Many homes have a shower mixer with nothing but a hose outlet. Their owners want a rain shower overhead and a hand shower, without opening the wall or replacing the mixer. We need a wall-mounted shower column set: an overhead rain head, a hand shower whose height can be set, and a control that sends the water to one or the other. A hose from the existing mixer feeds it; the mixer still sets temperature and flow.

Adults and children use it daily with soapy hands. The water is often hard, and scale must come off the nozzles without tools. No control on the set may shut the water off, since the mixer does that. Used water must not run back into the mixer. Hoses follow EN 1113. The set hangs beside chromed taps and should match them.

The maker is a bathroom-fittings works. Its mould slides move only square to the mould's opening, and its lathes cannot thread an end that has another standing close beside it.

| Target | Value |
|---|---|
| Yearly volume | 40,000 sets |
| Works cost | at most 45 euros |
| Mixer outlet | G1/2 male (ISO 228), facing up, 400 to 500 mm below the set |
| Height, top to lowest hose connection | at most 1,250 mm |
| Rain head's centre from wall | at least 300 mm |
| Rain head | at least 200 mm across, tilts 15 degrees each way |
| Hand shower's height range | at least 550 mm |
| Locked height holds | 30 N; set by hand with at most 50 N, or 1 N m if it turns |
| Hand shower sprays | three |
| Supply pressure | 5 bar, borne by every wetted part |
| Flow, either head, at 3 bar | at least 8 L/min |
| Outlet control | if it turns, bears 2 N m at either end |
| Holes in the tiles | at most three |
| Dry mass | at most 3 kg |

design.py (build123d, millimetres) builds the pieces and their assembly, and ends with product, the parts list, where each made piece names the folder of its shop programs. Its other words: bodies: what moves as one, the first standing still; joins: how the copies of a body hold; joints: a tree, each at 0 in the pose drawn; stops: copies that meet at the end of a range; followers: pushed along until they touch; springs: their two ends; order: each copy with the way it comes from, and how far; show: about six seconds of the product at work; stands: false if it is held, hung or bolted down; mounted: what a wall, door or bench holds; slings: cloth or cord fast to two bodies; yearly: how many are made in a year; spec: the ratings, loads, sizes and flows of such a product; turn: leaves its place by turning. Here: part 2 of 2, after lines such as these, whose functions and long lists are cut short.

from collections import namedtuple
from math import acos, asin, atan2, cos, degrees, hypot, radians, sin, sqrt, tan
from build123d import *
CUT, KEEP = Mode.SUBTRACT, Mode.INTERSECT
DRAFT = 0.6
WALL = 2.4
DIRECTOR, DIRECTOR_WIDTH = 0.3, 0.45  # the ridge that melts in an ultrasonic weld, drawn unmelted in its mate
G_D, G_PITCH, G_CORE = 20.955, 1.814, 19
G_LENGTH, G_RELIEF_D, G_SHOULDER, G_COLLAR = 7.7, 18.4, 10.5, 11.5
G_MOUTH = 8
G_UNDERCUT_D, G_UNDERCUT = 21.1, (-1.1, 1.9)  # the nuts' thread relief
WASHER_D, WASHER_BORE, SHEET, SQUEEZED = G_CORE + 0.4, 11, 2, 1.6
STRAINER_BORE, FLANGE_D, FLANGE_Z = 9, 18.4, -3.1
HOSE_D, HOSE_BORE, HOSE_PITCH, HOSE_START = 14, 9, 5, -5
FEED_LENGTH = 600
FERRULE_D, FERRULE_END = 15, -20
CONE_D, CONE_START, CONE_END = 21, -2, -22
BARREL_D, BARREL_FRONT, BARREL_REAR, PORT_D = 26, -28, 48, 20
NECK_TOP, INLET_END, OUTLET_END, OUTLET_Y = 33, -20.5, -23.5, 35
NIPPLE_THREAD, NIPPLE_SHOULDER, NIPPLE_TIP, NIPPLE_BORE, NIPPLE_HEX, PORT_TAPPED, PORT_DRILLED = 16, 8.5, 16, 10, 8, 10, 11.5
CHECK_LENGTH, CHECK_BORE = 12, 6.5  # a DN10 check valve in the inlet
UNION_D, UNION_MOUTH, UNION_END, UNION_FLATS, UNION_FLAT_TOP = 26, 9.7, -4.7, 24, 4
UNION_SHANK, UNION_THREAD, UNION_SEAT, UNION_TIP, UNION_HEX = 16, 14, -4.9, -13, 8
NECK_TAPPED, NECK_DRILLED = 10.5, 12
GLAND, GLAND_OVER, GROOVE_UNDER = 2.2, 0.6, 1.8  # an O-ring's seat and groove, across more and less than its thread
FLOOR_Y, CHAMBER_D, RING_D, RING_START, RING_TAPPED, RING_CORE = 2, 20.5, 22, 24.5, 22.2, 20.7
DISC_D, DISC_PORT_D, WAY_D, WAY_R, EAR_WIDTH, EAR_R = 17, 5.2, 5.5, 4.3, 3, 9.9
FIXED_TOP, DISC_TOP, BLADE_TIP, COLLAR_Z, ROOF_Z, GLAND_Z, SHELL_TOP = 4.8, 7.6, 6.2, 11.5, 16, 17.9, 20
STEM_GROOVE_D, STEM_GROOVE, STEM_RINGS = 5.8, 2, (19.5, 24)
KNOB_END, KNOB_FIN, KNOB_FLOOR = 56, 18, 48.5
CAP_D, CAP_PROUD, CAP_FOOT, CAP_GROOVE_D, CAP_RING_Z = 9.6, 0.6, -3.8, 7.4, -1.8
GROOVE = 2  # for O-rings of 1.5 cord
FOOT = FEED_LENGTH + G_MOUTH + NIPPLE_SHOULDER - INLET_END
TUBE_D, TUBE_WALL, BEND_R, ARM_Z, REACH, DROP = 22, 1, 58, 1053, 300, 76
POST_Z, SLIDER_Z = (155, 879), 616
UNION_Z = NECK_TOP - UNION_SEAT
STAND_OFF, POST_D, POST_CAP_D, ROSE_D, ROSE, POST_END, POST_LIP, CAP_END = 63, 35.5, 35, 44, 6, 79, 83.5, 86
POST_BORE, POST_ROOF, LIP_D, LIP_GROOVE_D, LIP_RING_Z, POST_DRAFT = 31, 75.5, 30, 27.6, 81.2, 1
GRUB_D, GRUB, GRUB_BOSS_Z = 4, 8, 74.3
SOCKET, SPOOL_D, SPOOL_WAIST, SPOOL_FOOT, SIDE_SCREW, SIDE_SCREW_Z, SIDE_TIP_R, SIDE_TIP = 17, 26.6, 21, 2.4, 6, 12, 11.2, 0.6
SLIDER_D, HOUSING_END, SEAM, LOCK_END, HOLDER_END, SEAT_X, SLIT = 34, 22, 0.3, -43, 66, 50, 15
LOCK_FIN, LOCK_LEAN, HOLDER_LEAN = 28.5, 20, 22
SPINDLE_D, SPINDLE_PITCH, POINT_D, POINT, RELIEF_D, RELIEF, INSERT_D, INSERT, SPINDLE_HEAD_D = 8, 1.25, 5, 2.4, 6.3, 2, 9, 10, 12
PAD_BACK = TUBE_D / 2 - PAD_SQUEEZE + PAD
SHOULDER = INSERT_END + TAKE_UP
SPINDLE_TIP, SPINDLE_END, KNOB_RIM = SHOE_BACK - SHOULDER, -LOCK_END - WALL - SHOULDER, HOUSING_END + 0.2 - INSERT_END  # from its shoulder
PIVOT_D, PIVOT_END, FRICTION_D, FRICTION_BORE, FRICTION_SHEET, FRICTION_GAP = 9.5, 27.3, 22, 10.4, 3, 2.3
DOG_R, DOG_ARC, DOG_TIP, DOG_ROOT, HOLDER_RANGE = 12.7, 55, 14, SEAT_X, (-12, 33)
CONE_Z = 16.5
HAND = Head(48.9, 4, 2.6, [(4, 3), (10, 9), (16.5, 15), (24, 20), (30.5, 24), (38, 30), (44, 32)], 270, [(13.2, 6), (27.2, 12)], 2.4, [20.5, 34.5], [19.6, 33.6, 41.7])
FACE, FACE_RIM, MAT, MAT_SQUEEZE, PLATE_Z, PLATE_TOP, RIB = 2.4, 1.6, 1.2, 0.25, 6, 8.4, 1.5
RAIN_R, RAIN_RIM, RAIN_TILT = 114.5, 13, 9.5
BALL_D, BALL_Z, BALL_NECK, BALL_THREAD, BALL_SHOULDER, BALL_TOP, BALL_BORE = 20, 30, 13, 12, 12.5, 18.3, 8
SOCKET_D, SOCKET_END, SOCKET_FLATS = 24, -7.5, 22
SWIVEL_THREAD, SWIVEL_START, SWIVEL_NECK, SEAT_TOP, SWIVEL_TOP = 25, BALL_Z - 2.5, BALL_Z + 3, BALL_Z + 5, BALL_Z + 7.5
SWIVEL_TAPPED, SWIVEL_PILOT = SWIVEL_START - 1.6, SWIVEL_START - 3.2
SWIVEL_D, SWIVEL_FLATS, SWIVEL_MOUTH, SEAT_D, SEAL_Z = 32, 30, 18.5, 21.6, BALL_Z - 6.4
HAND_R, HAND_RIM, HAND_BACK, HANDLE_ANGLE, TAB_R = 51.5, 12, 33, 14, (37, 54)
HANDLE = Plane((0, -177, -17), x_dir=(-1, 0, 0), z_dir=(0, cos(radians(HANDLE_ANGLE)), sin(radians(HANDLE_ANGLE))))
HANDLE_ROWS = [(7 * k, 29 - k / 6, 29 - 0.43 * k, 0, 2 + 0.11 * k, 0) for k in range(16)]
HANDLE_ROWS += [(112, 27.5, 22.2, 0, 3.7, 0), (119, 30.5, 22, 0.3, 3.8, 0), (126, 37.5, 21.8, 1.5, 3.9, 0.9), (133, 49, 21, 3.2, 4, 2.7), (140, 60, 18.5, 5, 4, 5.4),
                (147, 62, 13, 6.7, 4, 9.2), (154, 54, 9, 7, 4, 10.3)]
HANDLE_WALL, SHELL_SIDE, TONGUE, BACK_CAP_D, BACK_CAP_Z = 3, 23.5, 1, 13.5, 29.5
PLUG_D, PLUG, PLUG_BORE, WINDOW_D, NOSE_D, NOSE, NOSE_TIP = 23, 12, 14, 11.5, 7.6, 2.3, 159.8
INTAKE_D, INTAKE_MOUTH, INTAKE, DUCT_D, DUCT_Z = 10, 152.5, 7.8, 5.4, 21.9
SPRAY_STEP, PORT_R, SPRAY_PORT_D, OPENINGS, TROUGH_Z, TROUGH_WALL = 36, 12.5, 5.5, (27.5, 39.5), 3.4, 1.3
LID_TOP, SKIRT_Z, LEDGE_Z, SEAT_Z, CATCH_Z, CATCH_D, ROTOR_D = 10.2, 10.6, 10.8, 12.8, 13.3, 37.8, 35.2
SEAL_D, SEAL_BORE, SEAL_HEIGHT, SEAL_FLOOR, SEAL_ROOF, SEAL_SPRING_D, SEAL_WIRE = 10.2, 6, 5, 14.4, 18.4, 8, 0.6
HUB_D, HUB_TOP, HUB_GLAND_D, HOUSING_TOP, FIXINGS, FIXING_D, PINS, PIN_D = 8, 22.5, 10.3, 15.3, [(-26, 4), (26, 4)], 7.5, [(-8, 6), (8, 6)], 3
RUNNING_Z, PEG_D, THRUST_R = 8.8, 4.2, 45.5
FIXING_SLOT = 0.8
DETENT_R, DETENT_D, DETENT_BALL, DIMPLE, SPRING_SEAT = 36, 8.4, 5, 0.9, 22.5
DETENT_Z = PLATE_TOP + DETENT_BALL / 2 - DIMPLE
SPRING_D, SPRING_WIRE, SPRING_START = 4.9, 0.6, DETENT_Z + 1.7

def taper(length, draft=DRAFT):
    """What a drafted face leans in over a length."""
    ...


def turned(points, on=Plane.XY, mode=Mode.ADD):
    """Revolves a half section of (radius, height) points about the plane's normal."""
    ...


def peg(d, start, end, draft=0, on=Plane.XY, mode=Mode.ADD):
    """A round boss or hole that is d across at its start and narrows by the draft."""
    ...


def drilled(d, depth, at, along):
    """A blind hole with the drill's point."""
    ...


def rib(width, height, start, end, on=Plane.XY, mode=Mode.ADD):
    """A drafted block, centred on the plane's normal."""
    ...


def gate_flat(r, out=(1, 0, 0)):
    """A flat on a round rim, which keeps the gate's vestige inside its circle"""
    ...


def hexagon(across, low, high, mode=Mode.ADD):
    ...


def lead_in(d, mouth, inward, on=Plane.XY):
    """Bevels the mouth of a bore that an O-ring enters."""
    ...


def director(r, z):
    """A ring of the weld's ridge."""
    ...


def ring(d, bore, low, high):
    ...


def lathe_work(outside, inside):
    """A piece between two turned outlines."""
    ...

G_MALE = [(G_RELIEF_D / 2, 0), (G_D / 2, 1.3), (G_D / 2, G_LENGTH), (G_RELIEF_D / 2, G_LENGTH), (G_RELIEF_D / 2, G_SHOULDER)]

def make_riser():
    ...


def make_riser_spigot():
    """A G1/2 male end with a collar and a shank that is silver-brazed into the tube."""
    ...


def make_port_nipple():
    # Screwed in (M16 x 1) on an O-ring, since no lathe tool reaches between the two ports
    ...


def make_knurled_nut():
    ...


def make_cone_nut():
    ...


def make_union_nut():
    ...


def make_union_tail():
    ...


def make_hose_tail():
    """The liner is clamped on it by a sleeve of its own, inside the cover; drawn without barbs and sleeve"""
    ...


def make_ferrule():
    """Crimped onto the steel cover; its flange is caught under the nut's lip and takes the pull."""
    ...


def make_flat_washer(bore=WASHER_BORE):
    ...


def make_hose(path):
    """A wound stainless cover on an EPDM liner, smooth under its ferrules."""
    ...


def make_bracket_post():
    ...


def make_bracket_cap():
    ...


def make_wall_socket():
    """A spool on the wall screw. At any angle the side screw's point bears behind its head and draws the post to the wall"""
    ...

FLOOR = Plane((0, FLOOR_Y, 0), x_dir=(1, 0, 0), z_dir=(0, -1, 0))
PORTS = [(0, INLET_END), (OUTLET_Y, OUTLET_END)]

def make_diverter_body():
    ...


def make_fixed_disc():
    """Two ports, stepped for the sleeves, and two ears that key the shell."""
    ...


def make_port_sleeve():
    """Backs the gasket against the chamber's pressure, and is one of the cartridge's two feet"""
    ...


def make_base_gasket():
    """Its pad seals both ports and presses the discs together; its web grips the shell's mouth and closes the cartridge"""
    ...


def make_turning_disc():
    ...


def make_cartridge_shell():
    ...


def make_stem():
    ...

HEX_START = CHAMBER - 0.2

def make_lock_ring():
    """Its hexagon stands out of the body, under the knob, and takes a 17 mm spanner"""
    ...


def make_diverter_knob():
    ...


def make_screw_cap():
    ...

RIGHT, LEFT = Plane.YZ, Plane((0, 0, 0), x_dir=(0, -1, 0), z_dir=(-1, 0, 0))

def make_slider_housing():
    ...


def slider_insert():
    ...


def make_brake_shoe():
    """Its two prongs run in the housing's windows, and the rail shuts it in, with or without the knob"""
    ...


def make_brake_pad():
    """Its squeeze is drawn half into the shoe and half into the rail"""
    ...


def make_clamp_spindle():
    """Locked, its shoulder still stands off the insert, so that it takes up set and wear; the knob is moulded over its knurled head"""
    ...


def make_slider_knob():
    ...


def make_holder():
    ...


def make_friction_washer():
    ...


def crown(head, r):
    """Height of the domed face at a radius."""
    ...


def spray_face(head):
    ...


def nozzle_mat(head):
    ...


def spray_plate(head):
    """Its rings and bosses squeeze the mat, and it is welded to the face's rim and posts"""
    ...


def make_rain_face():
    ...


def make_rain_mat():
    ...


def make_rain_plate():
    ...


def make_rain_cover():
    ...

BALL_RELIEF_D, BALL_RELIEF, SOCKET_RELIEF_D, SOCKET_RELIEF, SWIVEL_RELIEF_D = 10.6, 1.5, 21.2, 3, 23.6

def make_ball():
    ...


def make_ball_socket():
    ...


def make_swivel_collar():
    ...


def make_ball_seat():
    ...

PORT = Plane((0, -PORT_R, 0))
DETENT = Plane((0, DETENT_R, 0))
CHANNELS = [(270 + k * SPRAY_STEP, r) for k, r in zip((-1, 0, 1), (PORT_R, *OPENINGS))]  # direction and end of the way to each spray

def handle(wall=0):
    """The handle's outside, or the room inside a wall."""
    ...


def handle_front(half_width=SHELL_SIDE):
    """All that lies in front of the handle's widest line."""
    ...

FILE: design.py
def cup(inset, front):
    """The head's outline, less a wall."""
    r, back = HAND_R - inset, HAND_BACK - inset
    with BuildPart() as head:
        with BuildSketch(Plane.XZ):
            with BuildLine():
                rim = Polyline((0, back), (0, front), (r + (0.15 if inset else -0.2), front), (r, HAND_RIM - inset / 3))
                Spline(rim @ 1, (r - 11 + inset / 3, back - 8.4 + inset / 5), (r - 24 + inset / 2, back - 1.7), (0, back), tangents=((-0.6, 1), (-1, 0)))  # the back
            make_face()
        revolve(axis=Axis.Z)
    return head.part

def tongues(play=0):
    """They locate the handle's shell in the body's grooves, and carry the weld's ridge"""
    half = TONGUE / 2 + play
    ridge = [] if play else [(DIRECTOR_WIDTH / 2, TONGUE), (0, TONGUE + DIRECTOR), (-DIRECTOR_WIDTH / 2, TONGUE)]
    with BuildPart() as pair:
        for side in (-1, 1):
            ends = [HANDLE.from_local_coords((side * (row[1] - HANDLE_WALL) / 2, 0, row[0] + more)) for row, more in ((HANDLE_ROWS[1], -play), (HANDLE_ROWS[15], play))]
            with BuildSketch(Plane(ends[0], x_dir=(1, 0, 0), z_dir=(0, -1, 0))):
                Polygon((-half, -0.2), (half, -0.2), (half, TONGUE), *ridge, (-half, TONGUE), align=None)
            extrude(amount=(ends[1] - ends[0]).length, dir=(ends[1] - ends[0]).normalized())
    return pair.part


def hand_room():
    """What the mould's core leaves in the head: bosses for the valve housing, the detent and the cap, and ribs that steady the spray unit"""
    with BuildPart() as room:
        add(handle(HANDLE_WALL))
        peg(2 * (HAND_R - WALL) - 0.4, HAND_RIM - 2, HAND_BACK, DRAFT, mode=KEEP)
        add(cup(WALL - 0.1, -1))
        for spot in FIXINGS:
            peg(FIXING_D, HOUSING_TOP, HAND_BACK, -DRAFT, Plane((*spot, 0)), CUT)
            peg(2.8, HOUSING_TOP, HOUSING_TOP + 13, DRAFT, Plane((*spot, 0)))
        peg(DETENT_D, RUNNING_Z, HAND_BACK, -DRAFT, DETENT, CUT)
        peg(DETENT_BALL + 0.4, RUNNING_Z, SPRING_SEAT, DRAFT, DETENT)
        for angle in range(0, 360, 60):
            rib(2 * (HAND_R - THRUST_R), 1.8, HAND_BACK, PLATE_TOP + 0.25, Plane(Rot(Z=angle) * Pos(HAND_R)), CUT)
        peg(BACK_CAP_D + 3, HAND_BACK, BACK_CAP_Z, DRAFT, mode=CUT)
    return room.part


def hand_body_moulding():
    # The head's cup with the back of the handle; the handle is two dry, welded shells, since the mould's slides draw only square to its pull
    with BuildPart() as channel:
        add(handle(HANDLE_WALL))
        peg(2 * HAND_R + 0.2, HAND_RIM - 1, HAND_BACK, -DRAFT, mode=CUT)
    with BuildPart() as body:
        add(handle())
        add([handle_front(), channel.part], mode=CUT)
        add(cup(0, SEAM))
        add([hand_room(), tongues(0.08)], mode=CUT)
        peg(BACK_CAP_D, BACK_CAP_Z, HAND_BACK + 1, -DRAFT, mode=CUT)
    return body.part


WINDOW_START, WINDOW = 122, 14  # along the handle


def make_hand_body():
    with BuildPart() as body:
        add(hand_body_moulding())
        drilled(WINDOW_D, WINDOW, HANDLE.offset(WINDOW_START).origin, HANDLE.z_dir)  # the water tube passes into the head
    return body.part


def make_back_cap():
    """A soft plug over the face's screw"""
    with BuildPart() as cap:
        peg(BACK_CAP_D + 3, HAND_BACK, HAND_BACK + 1.2)
        fillet(cap.edges().sort_by(Axis.Z)[-1], 0.8)
        add(ring(BACK_CAP_D + 0.5, BACK_CAP_D - 3.5, BACK_CAP_Z, HAND_BACK))
    return cap.part


def make_handle_shell():
    with BuildPart() as shell:
        add(handle())
        add(handle_front(), mode=KEEP)
        add(handle(HANDLE_WALL), mode=CUT)
        turned([(0, -1), (HAND_R - 0.2, -1), (HAND_R, HAND_RIM + 1), (0, HAND_RIM + 1)], mode=CUT)
        add(tongues())
    return shell.part


def water_tube(end):
    """One unbroken pipe from its G1/2 end, given as an outline, to the valve housing; its shank is cemented in the handle"""
    outside = [(PLUG_D, 0), (PLUG_D - 2 * taper(PLUG), PLUG), (18, PLUG), (14.6, 105), (10.6, 122), (INTAKE_D - 0.1, NOSE_TIP - NOSE), (NOSE_D, NOSE_TIP - NOSE), (NOSE_D, NOSE_TIP)]
    inside = [(PLUG_BORE, -G_SHOULDER), (9.9, 105), (6.3, 122), (DUCT_D, NOSE_TIP)]
    outside, inside = [[(d / 2, G_SHOULDER + along) for d, along in line] for line in (outside, inside)]
    return lathe_work(end + outside, inside)


def make_water_tube():
    # Its G1/2 thread is turned after moulding
    return water_tube(G_MALE)


def valve_housing_moulding():
    """Carries the hub and the port seal; its skirt catches what passes the seal between two sprays"""
    boss, mouth = INTAKE_D / 2 + 1.9, HANDLE.offset(INTAKE_MOUTH)
    with BuildPart() as housing:
        with BuildSketch(mouth):
            Circle(boss)
            Polygon((-boss, 0), (-boss - 0.2, -12), (boss + 0.2, -12), (boss, 0), align=None)
        extrude(amount=INTAKE + 3)
        split(bisect_by=Plane.XY.offset(CATCH_Z))
        with BuildSketch(Plane.XY.offset(CATCH_Z)):
            Circle(CATCH_D / 2 + 1.8)
            SlotCenterPoint((0, FIXINGS[0][1]), FIXINGS[0], FIXING_D + 5)
        extrude(amount=HOUSING_TOP - CATCH_Z, taper=1)
        add(ring(CATCH_D + 3.6, CATCH_D, SKIRT_Z, CATCH_Z))
        lead_in(CATCH_D, SKIRT_Z, 1)
        for spot, slot in zip(FIXINGS, (0, FIXING_SLOT)):  # a round seat locates it, and a slotted one takes up the scatter between the body's bosses
            for d, height, mode in ((FIXING_D + 2.6, 1.5, Mode.ADD), (FIXING_D + 0.15, 1.5, CUT), (3.8, CATCH_Z - HOUSING_TOP, CUT)):
                with BuildSketch(Plane((*spot, HOUSING_TOP))):
                    if slot:
                        SlotCenterToCenter(slot, d)
                    else:
                        Circle(d / 2)
                extrude(amount=height, mode=mode)
        peg(HUB_D + 5.5, HOUSING_TOP, HUB_TOP, DRAFT)
        turned([(0, HOUSING_TOP), (SEAL_D / 2 + 2, HOUSING_TOP), (SEAL_D / 2 + 1.9, SEAL_ROOF + 1.8), (SEAL_BORE / 2 + 2.2, SEAL_ROOF + 1.8),
                (SEAL_BORE / 2 + 2.1, DUCT_Z + 5), (0, DUCT_Z + 5)], PORT)
        rib(DUCT_D + 4.4, 9, HOUSING_TOP, DUCT_Z + 5, Plane((0, -PORT_R - 4.5, 0)))
        peg(HUB_D + 0.25, SEAT_Z, HUB_TOP, DRAFT, mode=CUT)
        peg(HUB_GLAND_D, CATCH_Z, CATCH_Z + GROOVE, mode=CUT)
        peg(SEAL_D + 0.1, CATCH_Z, SEAL_ROOF, DRAFT, PORT, CUT)
        peg(SEAL_BORE + 0.4, SEAL_ROOF, DUCT_Z + 3, DRAFT, PORT, CUT)
        add(duct(), mode=CUT)
    return housing.part


def duct():
    """From the tube's socket, which it cores, to the room over the port seal"""
    with BuildPart() as core:
        peg(DUCT_D, PORT_R, 40, -DRAFT, Plane((0, 0, DUCT_Z), z_dir=(0, -1, 0)))
        peg(INTAKE_D - 2.4, 22, 40, -DRAFT, Plane((0, 0, DUCT_Z - 1.1), z_dir=(0, -1, 0)))
    return core.part


def make_valve_housing():
    with BuildPart() as housing:
        add(valve_housing_moulding())
        drilled(INTAKE_D, INTAKE, HANDLE.offset(INTAKE_MOUTH).origin, HANDLE.z_dir)
        turned([(0, 0), (INTAKE_D / 2 + 0.5, 0), (0, INTAKE_D / 2 + 0.5)], HANDLE.offset(INTAKE_MOUTH), CUT)
    return housing.part


def make_hand_face():
    with BuildPart() as face:
        add(spray_face(HAND))
        for r in HAND.zones:  # ring lines between the three sprays
            add(ring(2 * r + 0.7, 2 * r - 0.7, -HAND.crown, crown(HAND, r) + 0.3), mode=CUT)
        with BuildPart():  # selector tab
            for y, width, low in ((TAB_R[0], 4, -2.1), (TAB_R[1], 11, -3.4)):
                with BuildSketch(Plane.XZ.offset(y)):
                    Polygon((-width / 2, 0), (-width / 5, low), (width / 5, low), (width / 2, 0), align=None)
            loft()
    return face.part


def make_hand_mat():
    return nozzle_mat(HAND)


def channel(angle, end, grown=0):
    """The plan of one spray's way, from its port outward, widened all round."""
    with BuildSketch() as plan:
        with PolarLocations((PORT_R + end) / 2, 1, angle):
            if end > PORT_R:
                SlotCenterToCenter(end - PORT_R, SPRAY_PORT_D + 2 * grown)
            else:
                Circle(SPRAY_PORT_D / 2 + grown)
    return plan.sketch


def trough_rooms():
    with BuildPart() as rooms:
        for way in CHANNELS:
            extrude(Pos(Z=TROUGH_Z) * channel(*way), LID_TOP - TROUGH_Z, taper=-DRAFT)
    return rooms.part


def make_distributor():
    """One way drops into the inner chamber, and two troughs lead over its rings to the others"""
    lug = SPRAY_STEP + 2 * degrees(asin((DETENT_D + PEG_D) / 4 / DETENT_R))
    with BuildPart() as plate:
        add(spray_plate(HAND))
        gate_flat(HAND.r)
        for way, r in zip(CHANNELS[1:], HAND.zones):
            with BuildPart():
                extrude(Pos(Z=PLATE_Z) * channel(*way, TROUGH_WALL), TROUGH_Z - TROUGH_WALL - PLATE_Z, taper=1)
                peg(2 * r, 0, PLATE_Z, mode=KEEP)
        for way in CHANNELS:  # the weld's ridge runs round each way
            with BuildPart():
                extrude(Pos(Z=PLATE_TOP) * channel(*way, 0.3 + DIRECTOR_WIDTH), DIRECTOR, taper=33)
                extrude(Pos(Z=PLATE_TOP) * channel(*way, 0.3), DIRECTOR, taper=-33, mode=CUT)
        director(ROTOR_D / 2, PLATE_TOP)
        add(trough_rooms(), mode=CUT)
        for spot in PINS:
            peg(PIN_D, PLATE_TOP, LID_TOP, on=Plane((*spot, 0)))
        with Locations((0, 0, PLATE_TOP)):
            with PolarLocations(DETENT_R, 2, 90 - lug, 4 * lug):
                Cylinder(PEG_D / 2, 3, align=(Align.CENTER, Align.CENTER, Align.MIN))
        with Locations((0, 0, DETENT_Z)):
            with PolarLocations(DETENT_R, 3, 90 - SPRAY_STEP, 3 * SPRAY_STEP):
                Sphere(DETENT_BALL / 2, mode=CUT)
    return plate.part


def make_port_plate():
    """Roofs the troughs. Its three ports pass under the port seal, with webs narrower than the seal's bore, so that one is always open"""
    with BuildPart() as plate:
        with BuildSketch(Plane.XY.offset(PLATE_TOP)):
            add([channel(*way, 2) for way in CHANNELS[1:]])
        extrude(amount=LID_TOP - PLATE_TOP, taper=1)
        peg(CATCH_D - 0.25, PLATE_TOP, LEDGE_Z, 1)
        peg(ROTOR_D, LEDGE_Z, SEAT_Z)
        with BuildSketch(Plane.XY.offset(PLATE_TOP)):
            Circle(ROTOR_D / 2 - 2)
            split(bisect_by=Plane.XZ.offset(PORT_R - 2.5), keep=Keep.BOTTOM)
            Circle(HUB_D / 2, mode=CUT)
            add([channel(*way, 2) for way in CHANNELS], mode=CUT)
            with Locations(*PINS):
                Circle(PIN_D / 2 + 1.4, mode=CUT)
        extrude(amount=LEDGE_Z - PLATE_TOP, mode=CUT)
        peg(HUB_D, SEAT_Z, HUB_TOP, DRAFT)
        peg(3.5, HUB_TOP, PLATE_TOP, DRAFT, mode=CUT)
        for spot in PINS:
            peg(PIN_D + 0.1, PLATE_TOP, LEDGE_Z, on=Plane((*spot, 0)), mode=CUT)
        for angle, _ in CHANNELS:
            r = SPRAY_PORT_D / 2
            turned([(0, PLATE_TOP), (r - 0.05, PLATE_TOP), (r, SEAT_Z - 0.3), (r + 0.5, SEAT_Z), (0, SEAT_Z)], Plane(Rot(Z=angle) * Pos(PORT_R)), CUT)
    return plate.part

def make_detent_spring():
    return ring(SPRING_D, SPRING_D - 2 * SPRING_WIRE, 0, SPRING_SEAT - SPRING_START)


def make_port_seal():
    """A cup that floats in its bore: spring and water press it on the port plate, and spread its lip"""
    r, face, top = SEAL_D / 2, SEAT_Z - 0.2, SEAT_Z + SEAL_HEIGHT
    return lathe_work([(r - 0.4, face), (r, face + 0.7), (r, top - 2), (r + 0.25, top)],
                      [(SEAL_BORE / 2, face), (SEAL_BORE / 2, SEAL_FLOOR), (SEAL_SPRING_D / 2 + 0.1, SEAL_FLOOR), (SEAL_SPRING_D / 2 + 0.3, top)])


def make_seal_spring():
    return ring(SEAL_SPRING_D, SEAL_SPRING_D - 2 * SEAL_WIRE, 0, SEAL_ROOF - SEAL_FLOOR)


# ---------------------------------------------------------------- bought pieces

def screw(d, length, head_d, head):
    """A pan head on z = 0, or a countersunk one below it if head is negative."""
    with BuildPart() as part:
        peg(d, 0, -length)
        chamfer(part.edges().sort_by(Axis.Z)[0], d / 10)
        if head < 0:
            turned([(0, 0), (head_d / 2, 0), (d / 2, head), (0, head)])
        elif head:
            peg(head_d, 0, head)
            fillet(part.edges().sort_by(Axis.Z)[-1], head / 2)
    return part.part


def side_screw():
    """A set screw with a cone point (ISO 4027), whose top face is z = 0."""
    with BuildPart() as part:
        turned([(0, 0), (GRUB_D / 2, 0), (GRUB_D / 2, (GRUB_D - SIDE_TIP) / 2 - SIDE_SCREW), (SIDE_TIP / 2, -SIDE_SCREW), (0, -SIDE_SCREW)])
        hexagon(2, -2, 0, CUT)
    return part.part


def o_ring(bore, cord):
    return Solid.make_torus((bore + cord) / 2, cord / 2)


# ---------------------------------------------------------------- places

FLIP = Rot(180, 0, 0)
COLUMN = Pos(Z=FOOT)
VALVE = COLUMN * FLOOR.location
UNION = COLUMN * Pos(Z=UNION_Z)
INLET = COLUMN * Pos(Z=INLET_END - NIPPLE_SHOULDER)
OUTLET = COLUMN * Pos(0, OUTLET_Y, OUTLET_END - NIPPLE_SHOULDER)
TAP = INLET * Pos(Z=-FEED_LENGTH) * FLIP
BRACKETS = [COLUMN * Pos(0, STAND_OFF, z) * Rot(90, 0, 0) for z in POST_Z]
ARM_END = COLUMN * Pos(0, -REACH, ARM_Z - DROP - G_COLLAR)
BALL = ARM_END * Pos(Z=SOCKET_END - BALL_SHOULDER)
RAIN_HEAD = BALL * Rot(-RAIN_TILT, 0, 0) * Pos(Z=-BALL_Z)
SLIDER = COLUMN * Pos(Z=SLIDER_Z)
LOCK = SLIDER * Rot(LOCK_LEAN, 0, 0) * LEFT.offset(SHOULDER).location
HOLDER = SLIDER * Rot(HOLDER_LEAN, 0, 0)
CONE = HOLDER * Pos(SEAT_X, 0, CONE_Z)
HAND_HEAD = CONE * Pos(Z=G_SHOULDER) * HANDLE.location.inverse()
HOSE_ENDS = [INLET, TAP, OUTLET, CONE]


def at(place, x=0, y=0, z=0):
    return (place * Pos(x, y, z)).position


def way(place, x=0, y=0, z=1):
    return at(place, x, y, z) - at(place)


# The hand hose is 1500 long
HOSE_LOOP = [(SEAT_X, 15, 540), (SEAT_X, 18, 400), (SEAT_X, 18.5, 200), (SEAT_X, 13, 0), (SEAT_X, 2, -226), (56, -7, -370),
             (22, 22, -432), (-12, 51, -370), (-3, 44, -228), (0, 36.5, -110)]


def hand_hose_path():
    start, end = at(CONE, z=CONE_END - 10), at(OUTLET, z=FERRULE_END - 2)
    loop = Edge.make_spline([start, *[at(COLUMN, *p) for p in HOSE_LOOP], end], tangents=[-way(CONE), way(OUTLET)])
    return Wire([Edge.make_line(at(CONE, z=HOSE_START), start), loop, Edge.make_line(end, at(OUTLET, z=HOSE_START))])


if __name__ == "__main__":
    spigot, nipple, washer, tail, ferrule = make_riser_spigot(), make_port_nipple(), make_flat_washer(), make_hose_tail(), make_ferrule()
    post, cap, socket = make_bracket_post(), make_bracket_cap(), make_wall_socket()
    cone_nut, knurled_nut, strainer = make_cone_nut(), make_knurled_nut(), make_flat_washer(STRAINER_BORE)
    assembly = Compound(children=[
        COLUMN * make_riser(),  # Riser-1
        *[place * spigot for place in (UNION, ARM_END)],  # Riser spigot
        *[place * post for place in BRACKETS],  # Bracket post
        *[place * cap for place in BRACKETS],  # Bracket cap
        *[place * socket for place in BRACKETS],  # Wall socket
        *[place * Pos(Z=SOCKET) * screw(5, 60, 10, -2.5) for place in BRACKETS],  # Wall screw
        *[place * Pos(0, -SIDE_TIP_R - SIDE_SCREW, SIDE_SCREW_Z) * Rot(90, 0, 0) * side_screw() for place in BRACKETS],  # Side screw
        *[place * Pos(Z=LIP_RING_Z) * o_ring(27, 1.5) for place in BRACKETS],  # Post O-ring
        *[place * Pos(Z=STAND_OFF + TUBE_D / 2 + GRUB) * screw(GRUB_D, GRUB, 0, 0) for place in BRACKETS],  # Grub screw
        COLUMN * make_diverter_body(),  # Diverter body-1
        *[place * nipple for place in (INLET, OUTLET)],  # Port nipple
        *[place * Pos(Z=NIPPLE_SHOULDER + GROOVE / 2) * o_ring(14, 1.5) for place in (INLET, OUTLET)],  # Nipple O-ring
        INLET * ring(NIPPLE_BORE, CHECK_BORE, 0, CHECK_LENGTH),  # Check valve-1
        UNION * make_union_nut(),  # Union nut-1
        UNION * make_union_tail(),  # Union tail-1
        UNION * Pos(Z=UNION_SEAT - GROOVE / 2) * o_ring(12, 1.5),  # Union O-ring-1
        *[VALVE * Pos(Y=y) * make_port_sleeve() for y in (-WAY_R, WAY_R)],  # Port sleeve
        VALVE * make_base_gasket(),  # Base gasket-1
        VALVE * make_fixed_disc(),  # Fixed disc-1
        VALVE * make_turning_disc(),  # Turning disc-1
        VALVE * make_stem(),  # Stem-1
        *[VALVE * Pos(Z=z) * o_ring(5.5, 1.5) for z in STEM_RINGS],  # Stem O-ring
        VALVE * make_cartridge_shell(),  # Cartridge shell-1
        VALVE * Pos(Z=(GLAND_Z + SHELL_TOP) / 2) * o_ring(17.5, 1.5),  # Shell O-ring-1
        VALVE * make_lock_ring(),  # Lock ring-1
        VALVE * make_diverter_knob(),  # Diverter knob-1
        VALVE * Pos(Z=KNOB_FLOOR) * screw(3, 8, 5.6, 2.4),  # Knob screw-1
        VALVE * Pos(Z=KNOB_END) * make_screw_cap(),  # Screw cap-1
        VALVE * Pos(Z=KNOB_END + CAP_RING_Z) * o_ring(7, 1.5),  # Cap O-ring-1
        SLIDER * make_slider_housing(),  # Slider housing-1
        SLIDER * LEFT.location * make_brake_shoe(),  # Brake shoe-1
        SLIDER * LEFT.location * make_brake_pad(),  # Brake pad-1
        SLIDER * slider_insert(),  # Slider insert-1
        LOCK * make_clamp_spindle(),  # Clamp spindle-1
        LOCK * make_slider_knob(),  # Slider knob-1
        SLIDER * RIGHT.offset(HOUSING_END).location * make_friction_washer(),  # Friction washer-1
        HOLDER * make_holder(),  # Holder-1
        SLIDER * RIGHT.offset(PIVOT_END).location * ring(12, 4.3, 0, 1),  # Pivot washer-1
        SLIDER * RIGHT.offset(PIVOT_END + 1).location * screw(4.2, 13, 8, 3.4),  # Pivot screw-1
        ARM_END * make_ball_socket(),  # Ball socket-1
        BALL * make_ball(),  # Ball-1
        RAIN_HEAD * make_ball_seat(),  # Ball seat-1
        RAIN_HEAD * make_swivel_collar(),  # Swivel collar-1
        RAIN_HEAD * Pos(Z=SEAL_Z) * o_ring(15, 2.5),  # Ball O-ring-1
        RAIN_HEAD * make_rain_cover(),  # Rain cover-1
        RAIN_HEAD * make_rain_plate(),  # Rain plate-1
        RAIN_HEAD * make_rain_mat(),  # Rain mat-1
        RAIN_HEAD * make_rain_face(),  # Rain face-1
        HAND_HEAD * make_hand_body(),  # Hand shower body-1
        HAND_HEAD * make_handle_shell(),  # Handle shell-1
        CONE * make_water_tube(),  # Water tube-1
        CONE * Pos(Z=G_SHOULDER + NOSE_TIP - NOSE + 0.8) * o_ring(7.5, 1.5),  # Tube O-ring-1
        HAND_HEAD * make_valve_housing(),  # Valve housing-1
        *[HAND_HEAD * Pos(*spot, CATCH_Z) * FLIP * screw(3.5, 9.5, 6.6, 2.9) for spot in FIXINGS],  # Housing screw
        HAND_HEAD * PORT.location * make_port_seal(),  # Port seal-1
        HAND_HEAD * Pos(0, -PORT_R, SEAL_FLOOR) * make_seal_spring(),  # Seal spring-1
        HAND_HEAD * Pos(Z=CATCH_Z + GROOVE - 0.8) * o_ring(8, 1.5),  # Hub O-ring-1
        HAND_HEAD * Pos(Z=LEDGE_Z + 0.8) * o_ring(35, 1.5),  # Plate O-ring-1
        HAND_HEAD * make_port_plate(),  # Port plate-1
        HAND_HEAD * make_distributor(),  # Distributor-1
        HAND_HEAD * make_hand_mat(),  # Hand mat-1
        HAND_HEAD * make_hand_face(),  # Hand face-1
        HAND_HEAD * Pos(Z=HUB_TOP) * ring(12, 4.3, 0, 1),  # Face washer-1
        HAND_HEAD * Pos(Z=HUB_TOP + 1) * screw(4.2, 13, 8, 3.4),  # Face screw-1
        HAND_HEAD * make_back_cap(),  # Back cap-1
        HAND_HEAD * Pos(0, DETENT_R, DETENT_Z) * Solid.make_sphere(DETENT_BALL / 2),  # Detent ball-1
        HAND_HEAD * Pos(0, DETENT_R, SPRING_START) * make_detent_spring(),  # Detent spring-1
        *[place * washer for place in (TAP, OUTLET, UNION)],  # Flat washer
        *[place * strainer for place in (INLET, CONE, ARM_END)],  # Strainer washer
        *[place * tail for place in HOSE_ENDS],  # Hose tail
        *[place * ferrule for place in HOSE_ENDS],  # Ferrule
        *[place * cone_nut for place in (INLET, CONE)],  # Cone nut
        *[place * knurled_nut for place in (TAP, OUTLET)],  # Knurled nut
        Pos() * make_hose(Edge.make_line(at(INLET, z=HOSE_START), at(TAP, z=HOSE_START))),  # Feed hose-1
        Pos() * make_hose(hand_hose_path()),  # Hand hose-1
    ])


def threaded(*threads):
    """Each thread is (male, d, pitch, from, to), along z or between two points."""
    keys = ("male", "d", "pitch", "from", "to")
    listed = [dict(zip(keys, (*t[:3], *[p if isinstance(p, tuple) else (0, 0, p) for p in t[3:]]))) for t in threads]
    return {"threads": listed} if listed else {}


def made(name, material, finish, *threads):
    return {name: {"folder": name.lower().replace(" ", "_"), "material": material, "finish": finish, **threaded(*threads)}}


def joint(name, kind, on, moves, place, axis, **more):
    return {"name": name, "type": kind, "on": on, "moves": moves, "at": at(place), "axis": way(place, *axis), **more}


def put(copies, direction, travel, **more):
    return {"put": copies.split(", "), "from": direction, "travel": travel, **more}


def group(name, *steps):
    return {"group": name, "steps": [{"put": [step]} if isinstance(step, str) else step for step in steps]}


def hose(name, ends, k):
    """The copies that come as one finished hose."""
    return {"put": [name, f"Cone nut-{k}", f"Knurled nut-{k}", *[f"{piece}-{end}" for end in ends for piece in ("Hose tail", "Ferrule")]]}


BRASS, POM, EPDM, STAINLESS = "brass CW617N", "acetal (POM)", "rubber EPDM", "stainless steel 304"
LARGE_WASHER = "ISO 7093 large washer 4.3 x 12 x 1"
HOSE = "finished shower hose to EN 1113, with a conical and a knurled G1/2 nut"
WHITE, GREY, SOFT_GREY, BLACK = "white plastic", "grey plastic", "grey rubber", "black rubber"
MALE_G, FEMALE_G = (True, G_D, G_PITCH, 0, G_LENGTH), (False, G_D, G_PITCH, G_MOUTH, G_UNDERCUT[1])
UP, DOWN, FRONT, REAR, EAST, WEST = (0, 0, 1), (0, 0, -1), (0, -1, 0), (0, 1, 0), (1, 0, 0), (-1, 0, 0)
RAIN_UP, HAND_UP, CONE_UP = way(RAIN_HEAD), way(HAND_HEAD), way(CONE)
SLIDE = (POST_Z[0] + 30 - SLIDER_Z, 220)  # up to where the hand shower meets the arm; empty, the slider goes on to the upper post
BALL_SWING = degrees(acos(BALL_NECK / 2 / hypot(SWIVEL_MOUTH / 2, SWIVEL_TOP - BALL_Z)) - atan2(SWIVEL_TOP - BALL_Z, SWIVEL_MOUTH / 2))
SIDE_SWING = degrees(acos(cos(radians(BALL_SWING)) / cos(radians(RAIN_TILT))))
SLIDER_COPIES = ["Slider housing-1", "Brake shoe-1", "Brake pad-1", "Slider insert-1", "Friction washer-1", "Pivot washer-1", "Pivot screw-1"]
LOCK_COPIES = ["Slider knob-1", "Clamp spindle-1"]
TAP_WATER = {"of": "water", "bar": 5, "in": at(TAP, z=-3)}

product = {
    "name": "Shower column set",
    "yearly": 40000,
    "pieces": {
        **made("Riser", STAINLESS, "chrome"),
        **made("Riser spigot", BRASS, "chrome", MALE_G),
        **made("Bracket post", "zinc", "chrome", (False, GRUB_D, 0.7, POST_LIP, GRUB_BOSS_Z),
               (False, GRUB_D, 0.7, (0, -POST_D / 2, SIDE_SCREW_Z), (0, -SPOOL_D / 2, SIDE_SCREW_Z))),
        **made("Bracket cap", "ABS", "chrome"),
        **made("Wall socket", "PA6-GF30", GREY),
        **made("Diverter body", BRASS, "chrome", (False, UNION_THREAD, 1, NECK_TOP - GLAND, NECK_TOP - NECK_TAPPED),
               (False, RING_D, 1, (0, BARREL_FRONT, 0), (0, FLOOR_Y - RING_TAPPED, 0)),
               *[(False, NIPPLE_THREAD, 1, (0, y, end + GLAND), (0, y, end + PORT_TAPPED)) for y, end in PORTS]),
        **made("Port nipple", BRASS, "brass", MALE_G, (True, NIPPLE_THREAD, 1, NIPPLE_TIP, NIPPLE_SHOULDER + GROOVE)),
        **made("Union nut", BRASS, "chrome", (False, G_D, G_PITCH, UNION_MOUTH, G_UNDERCUT[1])),
        **made("Union tail", BRASS, "brass", (True, UNION_THREAD, 1, UNION_TIP, UNION_SEAT - GROOVE)),
        **made("Base gasket", EPDM, BLACK),  # 60 Shore A
        **made("Port sleeve", STAINLESS, "stainless steel"),
        **made("Stem", BRASS, "brass"),
        **made("Cartridge shell", POM, WHITE),
        **made("Lock ring", BRASS, "brass", (True, RING_D, 1, RING_START, HEX_START)),
        **made("Diverter knob", "ABS", "chrome"),
        **made("Screw cap", "ABS", "chrome"),
        **made("Slider housing", "ABS", "chrome"),
        **made("Brake shoe", "PA6-GF30", GREY),
        **made("Brake pad", EPDM, BLACK),  # 70 Shore A
        **made("Clamp spindle", BRASS, "brass", (True, SPINDLE_D, SPINDLE_PITCH, SPINDLE_TIP + POINT, -RELIEF)),
        **made("Slider knob", "ABS", "chrome"),
        **made("Friction washer", EPDM, BLACK),
        **made("Holder", "ABS", "chrome"),
        **made("Ball socket", BRASS, "chrome", (False, G_D, G_PITCH, G_MOUTH, SOCKET_RELIEF - SQUEEZED), (False, BALL_THREAD, 1, -SQUEEZED, SOCKET_END)),
        **made("Ball", BRASS, "chrome", (True, BALL_THREAD, 1, BALL_TOP, BALL_SHOULDER + BALL_RELIEF)),
        **made("Ball seat", POM, WHITE),
        **made("Swivel collar", BRASS, "chrome", (True, SWIVEL_THREAD, 1, SWIVEL_START, SWIVEL_NECK)),
        **made("Rain cover", "ABS", "chrome"),
        **made("Rain plate", "ABS", WHITE, (False, SWIVEL_THREAD, 1, SWIVEL_NECK, SWIVEL_TAPPED)),
        **made("Rain mat", "silicone", SOFT_GREY),
        **made("Rain face", "ABS", WHITE),
        **made("Hand shower body", "ABS", "chrome"),
        **made("Handle shell", "ABS", "chrome"),
        **made("Back cap", "silicone", SOFT_GREY),
        **made("Water tube", "ABS", GREY, MALE_G),
        **made("Valve housing", "ABS", WHITE),
        **made("Port seal", EPDM, BLACK),  # 80 Shore A, greased
        **made("Seal spring", STAINLESS, "stainless steel"),
        **made("Port plate", "ABS", WHITE),
        **made("Distributor", "ABS", WHITE),
        **made("Hand mat", "silicone", SOFT_GREY),
        **made("Hand face", "ABS", WHITE),
        **made("Detent spring", STAINLESS, "stainless steel"),
        **made("Flat washer", EPDM, BLACK),
        **{name: {"bought": size, "material": STAINLESS, "finish": "stainless steel"} for name, size in {
            "Wall screw": "WOOD 5x60", "Grub screw": "ISO4026 M4x8", "Knob screw": "ISO7045 M3x8", "Pivot washer": LARGE_WASHER, "Pivot screw": "TAPPING 4.2x13",
            "Face washer": LARGE_WASHER, "Face screw": "TAPPING 4.2x13", "Housing screw": "TAPPING 3.5x9.5", "Detent ball": "BALL 5"}.items()},

        **{name: {"bought": f"ORING {size}", "material": EPDM} for name, size in {
            "Union O-ring": "12x1.5", "Nipple O-ring": "14x1.5", "Stem O-ring": "5.5x1.5", "Shell O-ring": "17.5x1.5", "Ball O-ring": "15x2.5", "Post O-ring": "27x1.5",
            "Cap O-ring": "7x1.5", "Tube O-ring": "7.5x1.5"}.items()},
        **{name: {"bought": f"ORING {size}", "material": "silicone"} for name, size in {"Hub O-ring": "8x1.5", "Plate O-ring": "35x1.5"}.items()},  # 50 Shore A, greased
        "Side screw": {"bought": "ISO 4027 cone-point set screw M4 x 6", "material": STAINLESS, "finish": "stainless steel", **threaded((True, GRUB_D, 0.7, 0, -SIDE_SCREW))},
        "Strainer washer": {"bought": "G1/2 hose washer with stainless strainer", "material": EPDM, "finish": BLACK, "grams": 1},  # drawn without its mesh
        "Check valve": {"bought": "check valve cartridge DN10, 10 x 12, with O-ring", "material": POM, "finish": WHITE, "grams": 1},
        "Slider insert": {"bought": "INSERT M8x10"},  # its knurls and groove are drawn plain
        "Fixed disc": {"bought": "lapped alumina valve disc 17 mm, two ports", "material": "ceramic", "finish": "ceramic", "grams": 2},
        "Turning disc": {"bought": "lapped alumina valve disc 17 mm, one window", "material": "ceramic", "finish": "ceramic", "grams": 2},
        "Feed hose": {"bought": HOSE, "material": EPDM, "finish": "chrome", "grams": 90},
        "Hand hose": {"bought": HOSE, "material": EPDM, "finish": "chrome", "grams": 225},
        "Hose tail": {"bought": HOSE, "material": BRASS, "finish": "brass"},
        "Ferrule": {"bought": HOSE, "material": STAINLESS, "finish": "stainless steel"},
        **{name: {"bought": HOSE, "material": BRASS, "finish": "chrome", **threaded(FEMALE_G)} for name in ("Cone nut", "Knurled nut")},
    },
    "bodies": {
        "column": ["Riser-1"],
        "valve": ["Stem-1", "Stem O-ring-1", "Stem O-ring-2", "Turning disc-1", "Diverter knob-1", "Knob screw-1", "Screw cap-1", "Cap O-ring-1"],
        "slider": SLIDER_COPIES,
        "lock": LOCK_COPIES,
        "holder": ["Holder-1"],
        "hand shower": ["Hand shower body-1", "Handle shell-1", "Water tube-1", "Tube O-ring-1", "Valve housing-1", "Housing screw-1", "Housing screw-2", "Port seal-1", "Seal spring-1",
                        "Hub O-ring-1", "Back cap-1", "Detent spring-1", "Strainer washer-2", "Hose tail-4", "Ferrule-4", "Cone nut-2", "Hand hose-1"],
        "spray face": ["Distributor-1", "Port plate-1", "Plate O-ring-1", "Hand mat-1", "Hand face-1", "Face washer-1", "Face screw-1"],
        "detent": ["Detent ball-1"],
        "rain head": ["Rain plate-1", "Rain mat-1", "Rain face-1", "Rain cover-1", "Ball O-ring-1", "Ball seat-1", "Swivel collar-1"],
    },
    "joins": [
        *[[f"Riser spigot-{k}", "Riser-1", "solder"] for k in (1, 2)],  # silver-brazed by torch
        *[[f"Bracket cap-{k}", f"Post O-ring-{k}", "press"] for k in (1, 2)],  # the squeezed rings grip the caps
        ["Cap O-ring-1", "Diverter knob-1", "press"],
        ["Base gasket-1", "Cartridge shell-1", "press"],
        *[[f"Port sleeve-{k}", "Base gasket-1", "press"] for k in (1, 2)],
        *[[piece, "Diverter body-1", "glue"] for piece in ("Union tail-1", "Port nipple-1", "Port nipple-2")],  # anaerobic compound locks these threads and the ball's
        ["Ball-1", "Ball socket-1", "glue"],
        ["Slider insert-1", "Slider housing-1", "overmould"],
        ["Clamp spindle-1", "Slider knob-1", "overmould"],
        ["Brake pad-1", "Brake shoe-1", "glue"],
        ["Rain plate-1", "Rain face-1", "weld"],  # by ultrasound
        ["Distributor-1", "Hand face-1", "weld"],
        ["Port plate-1", "Distributor-1", "weld"],
        ["Handle shell-1", "Hand shower body-1", "weld"],
        *[["Water tube-1", half, "glue"] for half in ("Hand shower body-1", "Handle shell-1")],
        ["Back cap-1", "Hand shower body-1", "press"],
        # The ferrules are drawn round, without the crimp's dents
        *[[f"{piece}-{k}", name, "crimp"] for k, name in enumerate(["Feed hose-1"] * 2 + ["Hand hose-1"] * 2, 1) for piece in ("Ferrule", "Hose tail")],
        ["Flat washer-1", "Knurled nut-1", "press"],  # it sticks in the free nut until that is screwed on the mixer
    ],
    "joints": [
        joint("divert", "hinge", "column", "valve", VALVE, DOWN, range=[0, 180], holds_by=["Stem O-ring-1", "Cartridge shell-1"]),
        # The pad is drawn locked; as the knob opens, it springs back and pushes the shoe after the spindle
        joint("height", "slide", "column", "slider", SLIDER, UP, range=SLIDE, after={"lock": 360}, holds_by=["Brake pad-1", "Riser-1"]),
        joint("lock", "screw", "slider", "lock", LOCK, UP, pitch=SPINDLE_PITCH, range=[0, 10 * 360], comes_out=True),
        joint("aim", "hinge", "slider", "holder", HOLDER, EAST, range=HOLDER_RANGE, holds_by=["Friction washer-1", "Holder-1"]),
        # Once lifted, the hand shower leaves by the slit and goes as far as its hose; it also turns in its seat
        joint("lift", "slide", "holder", "hand shower", CONE, UP, range=[0, 25], lifts_off=True, holds_by="hand"),
        joint("spray", "hinge", "hand shower", "spray face", HAND_HEAD, UP, range=[-SPRAY_STEP, SPRAY_STEP], holds_by=["Detent ball-1", "Distributor-1"]),
        joint("click", "slide", "hand shower", "detent", HAND_HEAD * DETENT.location, UP, range=[0, DIMPLE + 0.2]),
        joint("rain", "ball", "column", "rain head", BALL, UP, holds_by=["Ball O-ring-1", "Ball-1"],
              range={"lean": [-RAIN_TILT - BALL_SWING, BALL_SWING - RAIN_TILT], "tilt": [-SIDE_SWING, SIDE_SWING], "turn": [-180, 180]}),
    ],
    "stops": [
        *[{"joint": "divert", "at": end, "between": ["Stem-1", "Cartridge shell-1"]} for end in (0, 180)],
        *[{"joint": "aim", "at": end, "between": ["Holder-1", "Slider housing-1"]} for end in HOLDER_RANGE],
        *[{"joint": "spray", "at": end, "between": ["Distributor-1", "Hand shower body-1"]} for end in (-SPRAY_STEP, SPRAY_STEP)],
        {"joint": "height", "at": SLIDE[0], "between": ["Slider housing-1", "Bracket post-1"]},
        {"joint": "lock", "at": 0, "between": ["Clamp spindle-1", "Brake shoe-1"]},
        {"joint": "lift", "at": 0, "between": ["Cone nut-2", "Holder-1"]},
    ],
    "followers": [{"joint": "click", "between": ["Detent ball-1", "Distributor-1"], "toward": -1}],
    "springs": [{"copy": "Detent spring-1", "from": ["hand shower", at(HAND_HEAD, 0, DETENT_R, SPRING_SEAT)], "to": ["detent", at(HAND_HEAD, 0, DETENT_R, SPRING_START)]}],
    "slings": [["Hand hose-1", "column", "hand shower"]],
    "order": [
        {"put": ["Wall socket-1", "Wall socket-2"]},
        put("Wall screw-1, Wall screw-2", FRONT, 70),
        *[group(f"post {k}", f"Bracket post-{k}", put(f"Post O-ring-{k}", FRONT, 15)) for k in (1, 2)],
        group("knob", "Clamp spindle-1", put("Slider knob-1", WEST, 20)),  # knob and housing are moulded over their inserts, not pushed on
        group("shoe", "Brake shoe-1", put("Brake pad-1", EAST, 10)),
        group("slider", "Slider insert-1", put("Slider housing-1", EAST, 15), {"put": ["@shoe"], "path": [(PAD_BACK + 1.5, 0, 0), (0, 0, 35)]},
              put("Friction washer-1", EAST, 15), put("Holder-1", EAST, 20), put("Pivot washer-1", EAST, 50), put("Pivot screw-1", EAST, 60)),
        group("riser", "Riser-1", put("Riser spigot-1, Riser spigot-2", DOWN, 20), put("@post 2", DOWN, POST_Z[1]), put("@slider", DOWN, SLIDER_Z),
              put("@knob", WEST, 30), put("@post 1", DOWN, POST_Z[0]),
              put("Grub screw-1, Grub screw-2", FRONT, 15), put("Bracket cap-1, Bracket cap-2", FRONT, 15)),
        put("@riser", FRONT, 30),
        put("Side screw-1, Side screw-2", DOWN, 20),
        group("stem", "Stem-1", put("Stem O-ring-1", FRONT, 35), put("Stem O-ring-2", FRONT, 35)),
        group("cartridge", "Cartridge shell-1", put("@stem", REAR, 55), put("Turning disc-1", REAR, 15), put("Fixed disc-1", REAR, 15),
              put("Base gasket-1", REAR, 15), put("Port sleeve-1, Port sleeve-2", REAR, 15), put("Shell O-ring-1", FRONT, 35)),
        group("cap", "Screw cap-1", put("Cap O-ring-1", REAR, 10)),
        group("union", "Union tail-1", put("Union nut-1", DOWN, 30), put("Union O-ring-1", DOWN, 15)),
        *[group(f"nipple {k}", f"Port nipple-{k}", put(f"Nipple O-ring-{k}", UP, 15)) for k in (1, 2)],
        group("diverter", "Diverter body-1", put("@nipple 1", DOWN, 15), put("@nipple 2", DOWN, 15),
              put("@cartridge", FRONT, 40), put("Lock ring-1", FRONT, 35), put("Diverter knob-1", FRONT, 25), put("Knob screw-1", FRONT, 20), put("@cap", FRONT, 10),
              put("Check valve-1", DOWN, 20), put("@union", UP, 20), put("Flat washer-3", UP, 20)),
        put("@diverter", DOWN, 20),
        group("rain head", "Rain face-1", put("Rain mat-1", RAIN_UP, 20), put("Rain plate-1", RAIN_UP, 20), put("Rain cover-1", RAIN_UP, 40), put("Ball O-ring-1", RAIN_UP, 20),
              put("Ball-1", RAIN_UP, 25), put("Ball seat-1", UP, 25), {"put": ["Swivel collar-1"], "path": [RAIN_UP * 8, (0, 0, 20)]}, put("Ball socket-1", UP, 15), put("Strainer washer-3", UP, 15)),
        put("@rain head", DOWN, 20),
        group("feed hose", hose("Feed hose-1", (1, 2), 1), put("Strainer washer-1", UP, 20), put("Flat washer-1", DOWN, 20)),
        put("@feed hose", DOWN, 20),
        group("hand hose", hose("Hand hose-1", (3, 4), 2), put("Flat washer-2", UP, 20), put("Strainer washer-2", CONE_UP, 20)),
        put("@hand hose", DOWN, 12, aside={copy: (0, 0, -45) for copy in SLIDER_COPIES + LOCK_COPIES + ["Holder-1"]}),  # the slider is let down while the hose is screwed on
        group("spray unit", "Hand face-1", put("Hand mat-1", HAND_UP, 20), put("Distributor-1", HAND_UP, 20), put("Port plate-1", HAND_UP, 20), put("Plate O-ring-1", HAND_UP, 20)),
        group("tube", "Water tube-1", put("Tube O-ring-1", CONE_UP, 10)),
        group("hand shower", "Hand shower body-1", put("Handle shell-1", -HAND_UP, 20), put("Valve housing-1", -HAND_UP, 35), put("Housing screw-1, Housing screw-2", -HAND_UP, 30),
              put("@tube", -CONE_UP, NOSE_TIP + 10), put("Seal spring-1", -HAND_UP, 25), put("Port seal-1", -HAND_UP, 25), put("Hub O-ring-1", -HAND_UP, 20),
              put("Detent spring-1", -HAND_UP, 25), put("Detent ball-1", -HAND_UP, 20), put("@spray unit", -HAND_UP, 30), put("Face washer-1", HAND_UP, 15),
              put("Face screw-1", HAND_UP, 25), put("Back cap-1", HAND_UP, 10)),
        put("@hand shower", CONE_UP, 20),
    ],
    "show": [
        {"move": {"divert": 180}, "seconds": 1},
        {"move": {"lock": 360}, "seconds": 0.6},
        {"move": {"height": -150}, "seconds": 1.2},
        {"move": {"lock": 0}, "seconds": 0.6},
        {"move": {"aim": 20, "spray": SPRAY_STEP}, "seconds": 1},
        {"move": {"lift": 25}, "seconds": 0.6},
        {"move": {"lift": 0}, "seconds": 0.5},
        {"move": {"divert": 0, "rain.lean": -RAIN_TILT}, "seconds": 1},
    ],
    "stands": False,
    "mounted": ["Wall socket-1", "Wall socket-2", "Wall screw-1", "Wall screw-2"],
    "spec": {
        "mates": [["Knurled nut-1", "G1/2"], ["Port nipple-1", "G1/2"], ["Water tube-1", "G1/2"], ["Riser spigot-2", "G1/2"]],
        "flows": [
            {**TAP_WATER, "out": at(RAIN_HEAD, z=PLATE_Z - 3), "open": {"divert": 0}, "shut": {"divert": 180}, "bore": 5},
            *[{**TAP_WATER, "out": at(HAND_HEAD * Rot(Z=angle), r, 0, PLATE_Z - 2.3), "open": {"divert": 180, "spray": 270 - angle}, "shut": {"divert": 0, "spray": 270 - angle}, "bore": 5}
              for angle, r in CHANNELS],
        ],
        "loads": [{"on": "Holder-1", "newtons": 30, "way": DOWN}, {"in": "Riser-1", "bar": 5}, {"in": "Diverter body-1", "bar": 5}, {"in": "Water tube-1", "bar": 5},
                  {"in": "Valve housing-1", "bar": 5}, {"in": "Rain plate-1", "bar": 2},  # the rain head is open through its jets, and holds half a bar when they are half furred up
                  {"joint": "divert", "newton_metres": 2}],
    },
}
